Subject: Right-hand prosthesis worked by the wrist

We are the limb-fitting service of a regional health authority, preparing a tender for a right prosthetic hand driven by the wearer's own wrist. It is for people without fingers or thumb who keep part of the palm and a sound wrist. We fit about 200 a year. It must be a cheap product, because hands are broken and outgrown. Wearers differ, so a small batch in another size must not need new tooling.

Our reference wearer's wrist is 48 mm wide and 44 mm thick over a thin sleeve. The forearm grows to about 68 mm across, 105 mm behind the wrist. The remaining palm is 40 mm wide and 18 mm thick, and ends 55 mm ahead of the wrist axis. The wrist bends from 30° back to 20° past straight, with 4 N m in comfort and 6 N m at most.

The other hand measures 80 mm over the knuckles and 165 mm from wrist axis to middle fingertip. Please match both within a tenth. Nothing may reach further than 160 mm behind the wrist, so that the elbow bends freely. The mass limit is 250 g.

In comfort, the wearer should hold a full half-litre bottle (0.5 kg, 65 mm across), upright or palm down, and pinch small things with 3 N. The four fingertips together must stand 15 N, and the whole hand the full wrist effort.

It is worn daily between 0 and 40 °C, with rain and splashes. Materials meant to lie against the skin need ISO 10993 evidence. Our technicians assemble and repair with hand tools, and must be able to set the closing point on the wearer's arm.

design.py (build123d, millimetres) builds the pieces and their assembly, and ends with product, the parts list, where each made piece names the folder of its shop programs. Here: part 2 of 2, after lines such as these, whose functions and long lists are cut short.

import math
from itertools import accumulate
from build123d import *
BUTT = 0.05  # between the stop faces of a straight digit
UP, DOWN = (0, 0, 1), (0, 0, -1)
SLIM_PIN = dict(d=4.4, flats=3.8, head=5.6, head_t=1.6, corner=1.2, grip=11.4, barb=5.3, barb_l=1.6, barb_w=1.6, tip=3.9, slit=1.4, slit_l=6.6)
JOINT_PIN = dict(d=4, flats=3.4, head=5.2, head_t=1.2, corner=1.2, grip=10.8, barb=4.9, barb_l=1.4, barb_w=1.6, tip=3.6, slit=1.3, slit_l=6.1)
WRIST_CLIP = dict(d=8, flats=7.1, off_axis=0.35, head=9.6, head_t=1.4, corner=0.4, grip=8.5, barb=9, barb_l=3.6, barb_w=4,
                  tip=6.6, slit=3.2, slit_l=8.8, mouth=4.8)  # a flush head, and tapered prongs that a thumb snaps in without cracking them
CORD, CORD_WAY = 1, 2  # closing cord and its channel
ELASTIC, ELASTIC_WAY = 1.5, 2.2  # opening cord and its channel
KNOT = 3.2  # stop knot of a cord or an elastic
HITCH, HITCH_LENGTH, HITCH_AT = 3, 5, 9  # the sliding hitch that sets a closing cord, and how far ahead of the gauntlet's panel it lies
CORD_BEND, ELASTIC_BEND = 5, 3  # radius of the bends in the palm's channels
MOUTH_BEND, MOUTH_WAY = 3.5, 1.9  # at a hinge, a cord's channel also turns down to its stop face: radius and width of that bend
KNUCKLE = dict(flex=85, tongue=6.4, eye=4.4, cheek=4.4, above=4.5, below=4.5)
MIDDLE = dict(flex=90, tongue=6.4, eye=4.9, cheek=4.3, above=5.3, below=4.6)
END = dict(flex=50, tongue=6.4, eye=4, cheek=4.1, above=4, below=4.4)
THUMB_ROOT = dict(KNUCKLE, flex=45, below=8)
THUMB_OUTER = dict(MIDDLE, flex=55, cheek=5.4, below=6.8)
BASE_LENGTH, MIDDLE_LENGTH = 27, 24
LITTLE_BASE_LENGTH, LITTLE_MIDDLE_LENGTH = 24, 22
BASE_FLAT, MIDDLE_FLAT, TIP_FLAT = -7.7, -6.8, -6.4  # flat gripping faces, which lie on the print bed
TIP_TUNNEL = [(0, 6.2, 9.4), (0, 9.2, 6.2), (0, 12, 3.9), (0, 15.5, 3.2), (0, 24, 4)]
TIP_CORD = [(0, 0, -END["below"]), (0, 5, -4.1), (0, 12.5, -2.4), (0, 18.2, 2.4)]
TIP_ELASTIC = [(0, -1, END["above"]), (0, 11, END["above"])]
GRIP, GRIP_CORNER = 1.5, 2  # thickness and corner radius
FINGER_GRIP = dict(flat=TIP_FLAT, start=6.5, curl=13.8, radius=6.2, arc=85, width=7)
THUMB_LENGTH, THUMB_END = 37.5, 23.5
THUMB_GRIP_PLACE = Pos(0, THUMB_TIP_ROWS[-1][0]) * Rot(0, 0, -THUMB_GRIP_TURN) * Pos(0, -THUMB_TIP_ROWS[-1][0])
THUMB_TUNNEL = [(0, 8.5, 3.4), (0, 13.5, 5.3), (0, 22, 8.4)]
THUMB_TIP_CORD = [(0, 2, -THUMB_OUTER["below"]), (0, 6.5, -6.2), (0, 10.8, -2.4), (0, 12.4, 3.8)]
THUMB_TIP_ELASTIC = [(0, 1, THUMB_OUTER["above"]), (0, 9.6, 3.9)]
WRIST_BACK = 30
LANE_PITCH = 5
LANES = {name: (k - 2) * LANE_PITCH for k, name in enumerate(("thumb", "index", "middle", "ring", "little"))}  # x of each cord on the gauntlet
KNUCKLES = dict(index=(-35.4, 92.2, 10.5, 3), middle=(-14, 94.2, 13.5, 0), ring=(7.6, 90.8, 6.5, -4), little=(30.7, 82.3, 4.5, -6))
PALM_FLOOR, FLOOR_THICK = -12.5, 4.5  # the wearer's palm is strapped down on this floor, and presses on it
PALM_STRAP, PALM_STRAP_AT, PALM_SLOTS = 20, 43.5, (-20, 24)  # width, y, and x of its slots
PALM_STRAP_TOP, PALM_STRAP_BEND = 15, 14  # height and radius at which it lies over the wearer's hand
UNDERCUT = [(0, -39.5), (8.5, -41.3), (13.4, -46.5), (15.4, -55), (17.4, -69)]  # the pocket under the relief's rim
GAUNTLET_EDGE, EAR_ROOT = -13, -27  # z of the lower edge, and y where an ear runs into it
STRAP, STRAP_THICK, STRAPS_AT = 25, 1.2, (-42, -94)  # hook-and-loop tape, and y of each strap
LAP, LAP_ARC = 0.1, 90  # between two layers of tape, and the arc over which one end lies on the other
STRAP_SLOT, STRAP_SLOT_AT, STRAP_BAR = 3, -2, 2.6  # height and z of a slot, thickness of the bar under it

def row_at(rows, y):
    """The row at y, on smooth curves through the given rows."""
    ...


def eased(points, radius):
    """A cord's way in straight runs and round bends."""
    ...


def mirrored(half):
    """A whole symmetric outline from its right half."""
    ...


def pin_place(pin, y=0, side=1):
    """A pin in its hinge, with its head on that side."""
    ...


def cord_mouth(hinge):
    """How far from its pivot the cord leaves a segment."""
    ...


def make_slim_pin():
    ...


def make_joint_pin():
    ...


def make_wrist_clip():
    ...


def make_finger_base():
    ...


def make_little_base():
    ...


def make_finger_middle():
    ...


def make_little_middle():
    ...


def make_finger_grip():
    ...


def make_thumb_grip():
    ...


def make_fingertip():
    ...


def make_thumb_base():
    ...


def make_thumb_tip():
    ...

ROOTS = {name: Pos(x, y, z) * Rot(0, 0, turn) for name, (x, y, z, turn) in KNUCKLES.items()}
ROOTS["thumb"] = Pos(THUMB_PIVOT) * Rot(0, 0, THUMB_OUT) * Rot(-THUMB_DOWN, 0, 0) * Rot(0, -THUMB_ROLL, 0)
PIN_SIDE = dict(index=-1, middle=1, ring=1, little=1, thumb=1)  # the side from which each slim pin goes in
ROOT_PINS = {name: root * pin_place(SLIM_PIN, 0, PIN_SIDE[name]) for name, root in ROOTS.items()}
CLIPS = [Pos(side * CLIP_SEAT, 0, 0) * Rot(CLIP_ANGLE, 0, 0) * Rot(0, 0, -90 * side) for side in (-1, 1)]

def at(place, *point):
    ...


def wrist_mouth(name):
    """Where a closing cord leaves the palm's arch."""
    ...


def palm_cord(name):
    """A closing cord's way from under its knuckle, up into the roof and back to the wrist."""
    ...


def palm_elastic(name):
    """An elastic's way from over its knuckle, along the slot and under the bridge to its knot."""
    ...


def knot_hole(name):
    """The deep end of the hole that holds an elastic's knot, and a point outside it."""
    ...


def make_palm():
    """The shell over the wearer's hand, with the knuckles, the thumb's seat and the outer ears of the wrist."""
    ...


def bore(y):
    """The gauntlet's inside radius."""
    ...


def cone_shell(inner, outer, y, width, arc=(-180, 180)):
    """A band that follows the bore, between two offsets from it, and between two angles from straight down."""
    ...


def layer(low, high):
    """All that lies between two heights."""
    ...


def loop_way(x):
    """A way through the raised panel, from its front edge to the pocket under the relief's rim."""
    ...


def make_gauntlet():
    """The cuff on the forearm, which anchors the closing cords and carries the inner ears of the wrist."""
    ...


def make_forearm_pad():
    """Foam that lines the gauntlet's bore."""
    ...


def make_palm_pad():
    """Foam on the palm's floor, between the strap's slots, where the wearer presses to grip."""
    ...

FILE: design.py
def forearm_strap(y):
    """Double-sided tape, closed as a flat ring round both bars. It lies under the forearm with its loop face to the skin, and both
    ends come back under it with that face outward. There one end laps the other, and its hooks lie on the other's loops."""
    t, bar_top, lap = STRAP_THICK, STRAP_SLOT_AT - STRAP_SLOT / 2, LAP_ARC / 2
    with BuildPart() as strap:
        # Under the forearm, and out round the bars
        add(cone_shell(-t, 0, y, STRAP) & layer(-50, bar_top + t))
        add(cone_shell(0, STRAP_BAR + t, y, STRAP) & layer(GAUNTLET_EDGE - t, bar_top + t))
        # The inner end comes back past the middle; the outer end steps over it and runs on
        for inner, outer, arc in ((LAP, LAP + t, (-90, lap)), (LAP, LAP + t, (lap + 2, 90)),
                                  (LAP, 2 * (LAP + t), (lap + 2, lap + 5)), (2 * LAP + t, 2 * (LAP + t), (-lap, lap + 5))):
            add(cone_shell(inner, outer, y, STRAP, arc) & layer(-50, GAUNTLET_EDGE))
        add(cone_shell(-BUTT, STRAP_BAR + BUTT, y, STRAP + 2) & layer(GAUNTLET_EDGE - BUTT, bar_top + BUTT), mode=Mode.SUBTRACT)
    return strap.part


def make_front_strap():
    return forearm_strap(STRAPS_AT[0])


def make_rear_strap():
    return forearm_strap(STRAPS_AT[1])


def make_palm_strap():
    """Double-sided tape, closed as a ring round the wearer's hand and the floor. It is drawn tight from underneath, where its ends lap."""
    t, under = STRAP_THICK, PALM_FLOOR - BUTT
    span = PALM_SLOTS[1] - PALM_SLOTS[0] - STRAP_SLOT + 2 * BUTT
    with BuildPart() as strap:
        with BuildSketch(Plane.XZ.offset(-PALM_STRAP_AT)):
            with Locations((sum(PALM_SLOTS) / 2, under)):
                with BuildSketch(mode=Mode.PRIVATE) as inside:
                    Rectangle(span, PALM_STRAP_TOP - t - under, align=(Align.CENTER, Align.MIN))
                    fillet(inside.vertices().group_by(Axis.Y)[-1], PALM_STRAP_BEND)
                add(offset(inside.sketch, t, mode=Mode.PRIVATE))
                add(inside.sketch, mode=Mode.SUBTRACT)
                with Locations((0, -1.5 * t)):
                    Rectangle(span - 2 * t, t)
        extrude(amount=PALM_STRAP / 2, both=True)
    return strap.part


# ---- The hand, strung and at rest ----
WRIST_HEIGHT = bore(STRAPS_AT[1] - STRAP / 2) + 2 * (LAP + STRAP_THICK)
CUFF = Pos(0, 0, WRIST_HEIGHT)
HAND = CUFF * Rot(WRIST_BACK, 0, 0)
LENGTHS = {name: (BASE_LENGTH, MIDDLE_LENGTH) for name in KNUCKLES} | dict(little=(LITTLE_BASE_LENGTH, LITTLE_MIDDLE_LENGTH))
BASES = {name: HAND * root for name, root in ROOTS.items()}
MIDDLES = {name: BASES[name] * Pos(0, LENGTHS[name][0], 0) for name in KNUCKLES}
TIPS = {name: MIDDLES[name] * Pos(0, LENGTHS[name][1], 0) for name in KNUCKLES} | dict(thumb=BASES["thumb"] * Pos(0, THUMB_LENGTH, 0))
LONG_FINGERS = ("index", "middle", "ring")
# Straightening the wrist draws the cords 15.6 (index), 16 (middle), 15.9 (ring), 15.1 (little) and 14 mm (thumb). A finger's knuckle and
# end hinge take about 14 mm to reach their stops, and its middle hinge has the rest; the thumb takes 14 mm to reach both of its own.
# There it waits for the index finger, so the pads still meet if either cord is 2 mm off.
MIDDLE_CURL = dict(index=17.2, middle=21, ring=20, little=11)
NYLON, RUBBER = "white nylon", "black rubber"
SPARES = Pos(89, 172, SLIM_PIN["flats"] / 2), Pos(91, 152, WRIST_CLIP["flats"] / 2 - WRIST_CLIP["off_axis"])

if __name__ == "__main__":
    finger_base, finger_middle, fingertip = make_finger_base(), make_finger_middle(), make_fingertip()
    finger_grip = make_finger_grip()
    slim_pin, joint_pin, wrist_clip = make_slim_pin(), make_joint_pin(), make_wrist_clip()
    assembly = Compound(children=[
        CUFF * make_gauntlet(),  # Gauntlet-1
        HAND * make_palm(),  # Palm-1
        *[BASES[name] * finger_base for name in LONG_FINGERS],  # Finger base
        BASES["little"] * make_little_base(),  # Little finger base-1
        *[MIDDLES[name] * finger_middle for name in LONG_FINGERS],  # Finger middle
        MIDDLES["little"] * make_little_middle(),  # Little finger middle-1
        *[TIPS[name] * fingertip for name in KNUCKLES],  # Fingertip
        BASES["thumb"] * make_thumb_base(),  # Thumb base-1
        TIPS["thumb"] * make_thumb_tip(),  # Thumb tip-1
        *[TIPS[name] * finger_grip for name in KNUCKLES],  # Finger grip
        TIPS["thumb"] * THUMB_GRIP_PLACE * make_thumb_grip(),  # Thumb grip-1
        *[HAND * place * slim_pin for place in ROOT_PINS.values()],  # Slim pin
        SPARES[0] * slim_pin,  # Slim pin-6
        *[place * pin_place(JOINT_PIN) * joint_pin for place in (*MIDDLES.values(), *TIPS.values())],  # Joint pin
        *[CUFF * place * wrist_clip for place in CLIPS],  # Wrist clip
        SPARES[1] * wrist_clip,  # Wrist clip-3
        CUFF * make_forearm_pad(),  # Forearm pad-1
        HAND * Pos(sum(PALM_SLOTS) / 2, PALM_STRAP_AT, PALM_FLOOR + FLOOR_THICK) * make_palm_pad(),  # Palm pad-1
        CUFF * make_front_strap(),  # Front strap-1
        CUFF * make_rear_strap(),  # Rear strap-1
        HAND * make_palm_strap(),  # Palm strap-1
    ])

    def spot(place, *point):
        return [round(v, 2) for v in at(place, *point)]

    def heading(place, *way):
        return [round(v, 5) for v in at(place, *way) - place.position]

    # Each digit from the palm outward: body, copy, place, hinge sizes, curl
    digits = {}
    for k, name in enumerate(KNUCKLES, 1):
        base, middle = (f"Finger base-{k}", f"Finger middle-{k}") if name in LONG_FINGERS else ("Little finger base-1", "Little finger middle-1")
        digits[name] = list(zip((f"{name} base", f"{name} middle", f"{name} tip"), (base, middle, f"Fingertip-{k}"),
                                (BASES[name], MIDDLES[name], TIPS[name]), (KNUCKLE, MIDDLE, END), (KNUCKLE["flex"], MIDDLE_CURL[name], END["flex"])))
    digits["thumb"] = list(zip(("thumb base", "thumb tip"), ("Thumb base-1", "Thumb tip-1"),
                               (BASES["thumb"], TIPS["thumb"]), (THUMB_ROOT, THUMB_OUTER), (THUMB_ROOT["flex"], THUMB_OUTER["flex"])))

    bodies = {"gauntlet": ["Gauntlet-1"], "palm": ["Palm-1", "Palm pad-1", "Palm strap-1", *(f"Slim pin-{k}" for k in range(1, 6))]}
    joints = [{"name": "wrist", "type": "hinge", "on": "gauntlet", "moves": "palm", "at": spot(CUFF, 0, 0, 0), "axis": [-1, 0, 0],
               "range": [0, WRIST_BACK], "holds_by": "hand", "lifted": True}]
    # The pads and grips are self-adhesive. A strap isn't knotted: it is a ring through its slots, closed hook on loop where its ends lap
    joins = [["Wrist clip-1", "Palm-1", "snap"], ["Wrist clip-2", "Palm-1", "snap"],
             ["Forearm pad-1", "Gauntlet-1", "glue"], ["Palm pad-1", "Palm-1", "glue"],
             ["Front strap-1", "Gauntlet-1", "tie"], ["Rear strap-1", "Gauntlet-1", "tie"], ["Palm strap-1", "Palm-1", "tie"]]
    # The empty hand is shut when the thumb's pad meets the index finger's; the wrist has no hard stop there
    stops = [{"joint": "wrist", "at": WRIST_BACK, "between": ["Thumb grip-1", "Finger grip-1"]}]
    couples, cables, order, mounting = [], [], [], {}
    for k, (name, segments) in enumerate(digits.items(), 1):
        on, before = "palm", "Palm-1"
        for body, copy, place, hinge, curl in segments:
            bodies[body] = [copy]
            joints.append({"name": body, "type": "hinge", "on": on, "moves": body, "at": spot(place, 0, 0, 0),
                           "axis": heading(place, -1, 0, 0), "range": [0, hinge["flex"]]})
            stops += [{"joint": body, "at": angle, "between": [copy, before]} for angle in (0, hinge["flex"])]
            couples.append({"follows": body, "drive": "wrist", "ratio": curl / WRIST_BACK, "cable": True})
            on, before = body, copy

        # The second segment is the fork that carries the joint pins
        fork, fork_copy, fork_place = segments[1][:3]
        pins = [f"Joint pin-{k}", f"Joint pin-{k + 4}"] if name in KNUCKLES else ["Joint pin-9"]
        bodies[fork] += pins
        joins += [[pin, fork_copy, "snap"] for pin in pins] + [[f"Slim pin-{k}", "Palm-1", "snap"]]
        steps = [{"put": [fork_copy]}]
        for pin, segment, side in zip(pins, segments[::2], (-1, 1)):
            steps += [{"put": [segment[1]], "from": heading(fork_place, 0, side, -0.6 * (side > 0)), "travel": 20},
                      {"put": [pin], "from": heading(fork_place, 1, 0, 0), "travel": 18}]
        tip, tip_copy, tip_place = segments[-1][:3]
        grip = f"Finger grip-{k}" if name in KNUCKLES else "Thumb grip-1"
        bodies[tip].append(grip)
        joins.append([grip, tip_copy, "glue"])
        order.append({"group": name, "steps": steps + [{"put": [grip], "from": heading(tip_place, 0, 1, -1), "travel": 15}]})
        mounting[name] = [{"put": ["@" + name], "from": heading(BASES[name], 0, 1, 0), "travel": 28},
                          {"put": [f"Slim pin-{k}"], "from": heading(BASES[name], PIN_SIDE[name], 0, 0), "travel": 15}]

        # Closing cord: from its knot in the tip, under each pivot, through the palm's roof and over the wrist; then round its web
        # in the gauntlet and back to a hitch on itself. Elastic: from its knot in the tip, over each pivot, to its knot in the palm.
        tip_cord, tip_elastic = (TIP_CORD, TIP_ELASTIC) if name in KNUCKLES else (THUMB_TIP_CORD, THUMB_TIP_ELASTIC)
        cord = [[tip, spot(tip_place, *p)] for p in tip_cord[:0:-1]]
        elastic = [[tip, spot(tip_place, *tip_elastic[-1])]]
        for (body, _, place, hinge, _), on in zip(segments[::-1], [s[0] for s in segments[-2::-1]] + ["palm"]):
            depth = hinge["below"] + (MOUTH_WAY - CORD) / 2
            mouth = cord_mouth(hinge) * depth / hinge["below"]
            cord += [[body, spot(place, 0, mouth, -depth)], [on, spot(place, 0, -mouth, -depth)]]
            elastic += [[body, spot(place, 0, 2, hinge["above"])], [on, spot(place, 0, -2, hinge["above"])]]
        channel, groove = eased(palm_cord(name), CORD_BEND), eased(palm_elastic(name), ELASTIC_BEND)
        cord += [["palm", spot(HAND, *p)] for p in (*(channel @ (n / 12) for n in range(1, 11)), wrist_mouth(name))]
        lane, aside = LANES[name], (LANE_PITCH - CORD) / 2 - 0.1
        front = loop_way(lane)[0]
        ahead = (at(Rot(WRIST_BACK / 2, 0, 0), *wrist_mouth(name)) - front).normalized()
        hitch = front + ahead * HITCH_AT
        legs = []
        for x, behind in ((lane - aside, 0), (lane, CORD), (lane + aside, 0)):
            first, last = loop_way(x)
            web_end = row_at(mirrored(UNDERCUT), x)[1] - behind
            legs.append([first, first + (last - first) * ((web_end - first.Y) / (last.Y - first.Y))])
        cord += [["gauntlet", spot(CUFF, *p)] for p in (hitch, *legs[0], legs[1][1], *legs[2][::-1], hitch - ahead)]
        elastic += [["palm", spot(HAND, *(groove @ (n / 9)))] for n in range(3, 10)]
        cables += [{"d": CORD, "finish": NYLON, "through": cord}, {"d": ELASTIC, "finish": RUBBER, "through": elastic}]
        tunnel = Edge.make_spline([Vector(p) for p in (TIP_TUNNEL if name in KNUCKLES else THUMB_TUNNEL)])
        cord_knot, elastic_knot = (0.68, 0.4) if name in KNUCKLES else (0.32, 0.12)
        deep, shallow = knot_hole(name)
        knots = [(tip, tip_place, tunnel @ cord_knot, tunnel % cord_knot, KNOT, NYLON),
                 (tip, tip_place, tunnel @ elastic_knot, tunnel % elastic_knot, KNOT, RUBBER),
                 ("palm", HAND, deep + (shallow - deep).normalized() * 1.2, shallow - deep, KNOT, RUBBER)]
        for body, place, middle, way, d, finish in knots:
            cables.append({"d": d, "finish": finish, "through": [[body, spot(place, *(middle + way.normalized() * side))] for side in (-1, 1)]})
        cables.append({"d": HITCH, "finish": NYLON, "through": [["gauntlet", spot(CUFF, *(hitch + ahead * along))] for along in (-1, HITCH_LENGTH - 1)]})

    # The middle finger's pin passes the ring finger's place, and that one's the little finger's: they go in, and come out, in turn.
    order += [{"group": "forearm", "steps": [{"put": ["Gauntlet-1"]}, {"put": ["Forearm pad-1"], "from": DOWN, "travel": 60}]},
              {"put": ["Palm-1"]}, {"put": ["Palm pad-1"], "path": [heading(HAND, 0, 0, 3), heading(HAND, 0, -80, 0)]},
              *(step for name in ("middle", "ring", "little", "index", "thumb") for step in mounting[name]),
              {"put": ["@forearm"], "from": [0, -1, 0], "travel": 50},
              {"put": ["Wrist clip-1"], "from": [1, 0, 0], "travel": 16}, {"put": ["Wrist clip-2"], "from": [-1, 0, 0], "travel": 16},
              *({"put": [copy], "in_place": "threaded"} for copy in ("Palm strap-1", "Front strap-1", "Rear strap-1")),
              {"put": ["Slim pin-6", "Wrist clip-3"], "from": [0, 0, 1], "travel": 10}]

    printed = ["Gauntlet", "Palm", "Finger base", "Little finger base", "Finger middle", "Little finger middle", "Fingertip", "Thumb base", "Thumb tip"]
    strap = lambda size, grams: {"bought": f"double-sided hook-and-loop strap {size}", "material": "webbing", "flexible": True, "finish": "black fabric", "grams": grams}
    folder = lambda name: name.lower().replace(" ", "_")
    product = {
        "name": "Wrist-driven printed prosthetic hand",
        "yearly": 200,
        "pieces": {
            **{name: {"folder": folder(name), "material": "PLA", "finish": "#808287 plastic"} for name in printed},
            **{name: {"folder": folder(name), "material": "PETG", "finish": "#808287 plastic"} for name in ("Slim pin", "Joint pin", "Wrist clip")},
            **{name: {"folder": folder(name), "material": "foam", "finish": "dark grey foam"} for name in ("Forearm pad", "Palm pad")},
            **{name: {"folder": folder(name), "material": "rubber NBR", "finish": "grey rubber"} for name in ("Finger grip", "Thumb grip")},
            # The forearm straps lap by 50 and 60 mm, and the palm strap by 40; each is 20 longer than drawn, for a thicker limb
            "Front strap": strap("25 x 260", 3.5),
            "Rear strap": strap("25 x 310", 4.1),
            "Palm strap": strap("20 x 190", 2),
        },
        "bodies": bodies,
        "joins": joins,
        "joints": joints,
        "stops": stops,
        "couples": couples,
        # The wearer's wrist is the only supply: the hand has no motor, sensor or wire, and these are its cords and their knots.
        # Each elastic is tied at about 2 N, three times what lifts its finger. The closing cords are pre-stretched braided nylon.
        # Each is set like a guy line, also on the arm: its taut-line hitch slides by hand over the wrist, is never glued, and takes up
        # 1 mm of cord for 2 mm that it moves, 4 mm in all before the tail is pulled through and tied afresh.
        "cables": cables,
        "order": order,
        "show": [{"move": {"wrist": WRIST_BACK}, "seconds": 1.8}, {"move": {"wrist": 0}, "seconds": 1.4},
                 {"move": {"wrist": 20}, "seconds": 1.4}, {"move": {"wrist": 0}, "seconds": 1.4}],
        "tools": [{"on": "Finger grip-2", "at": spot(TIPS["middle"], 0, FINGER_GRIP["curl"], TIP_FLAT - GRIP), "payload_kg": 0.5}],
        # A half-litre bottle: its weight across the fingers, and the hardest grip against their tips, which is brief.
        "carries": [{"on": [f"Finger middle-{k}" for k in (1, 2, 3)], "newtons": 5, "way": [1, 0, 0]},
                    {"on": [f"Fingertip-{k}" for k in (1, 2, 3, 4)], "newtons": 15, "way": [0, 0, 1]}],
        "spec": {"grams": 200, "work": [{"drive": "wrist", "by": "arm", "out": "middle base", "travel": KNUCKLE["flex"], "newtons": 100}],
                 "loads": [{"joint": "wrist", "newton_metres": 6}]},
        "stands": False,  # it is worn on the forearm
        "beside": ["Slim pin-6", "Wrist clip-3"],
    }
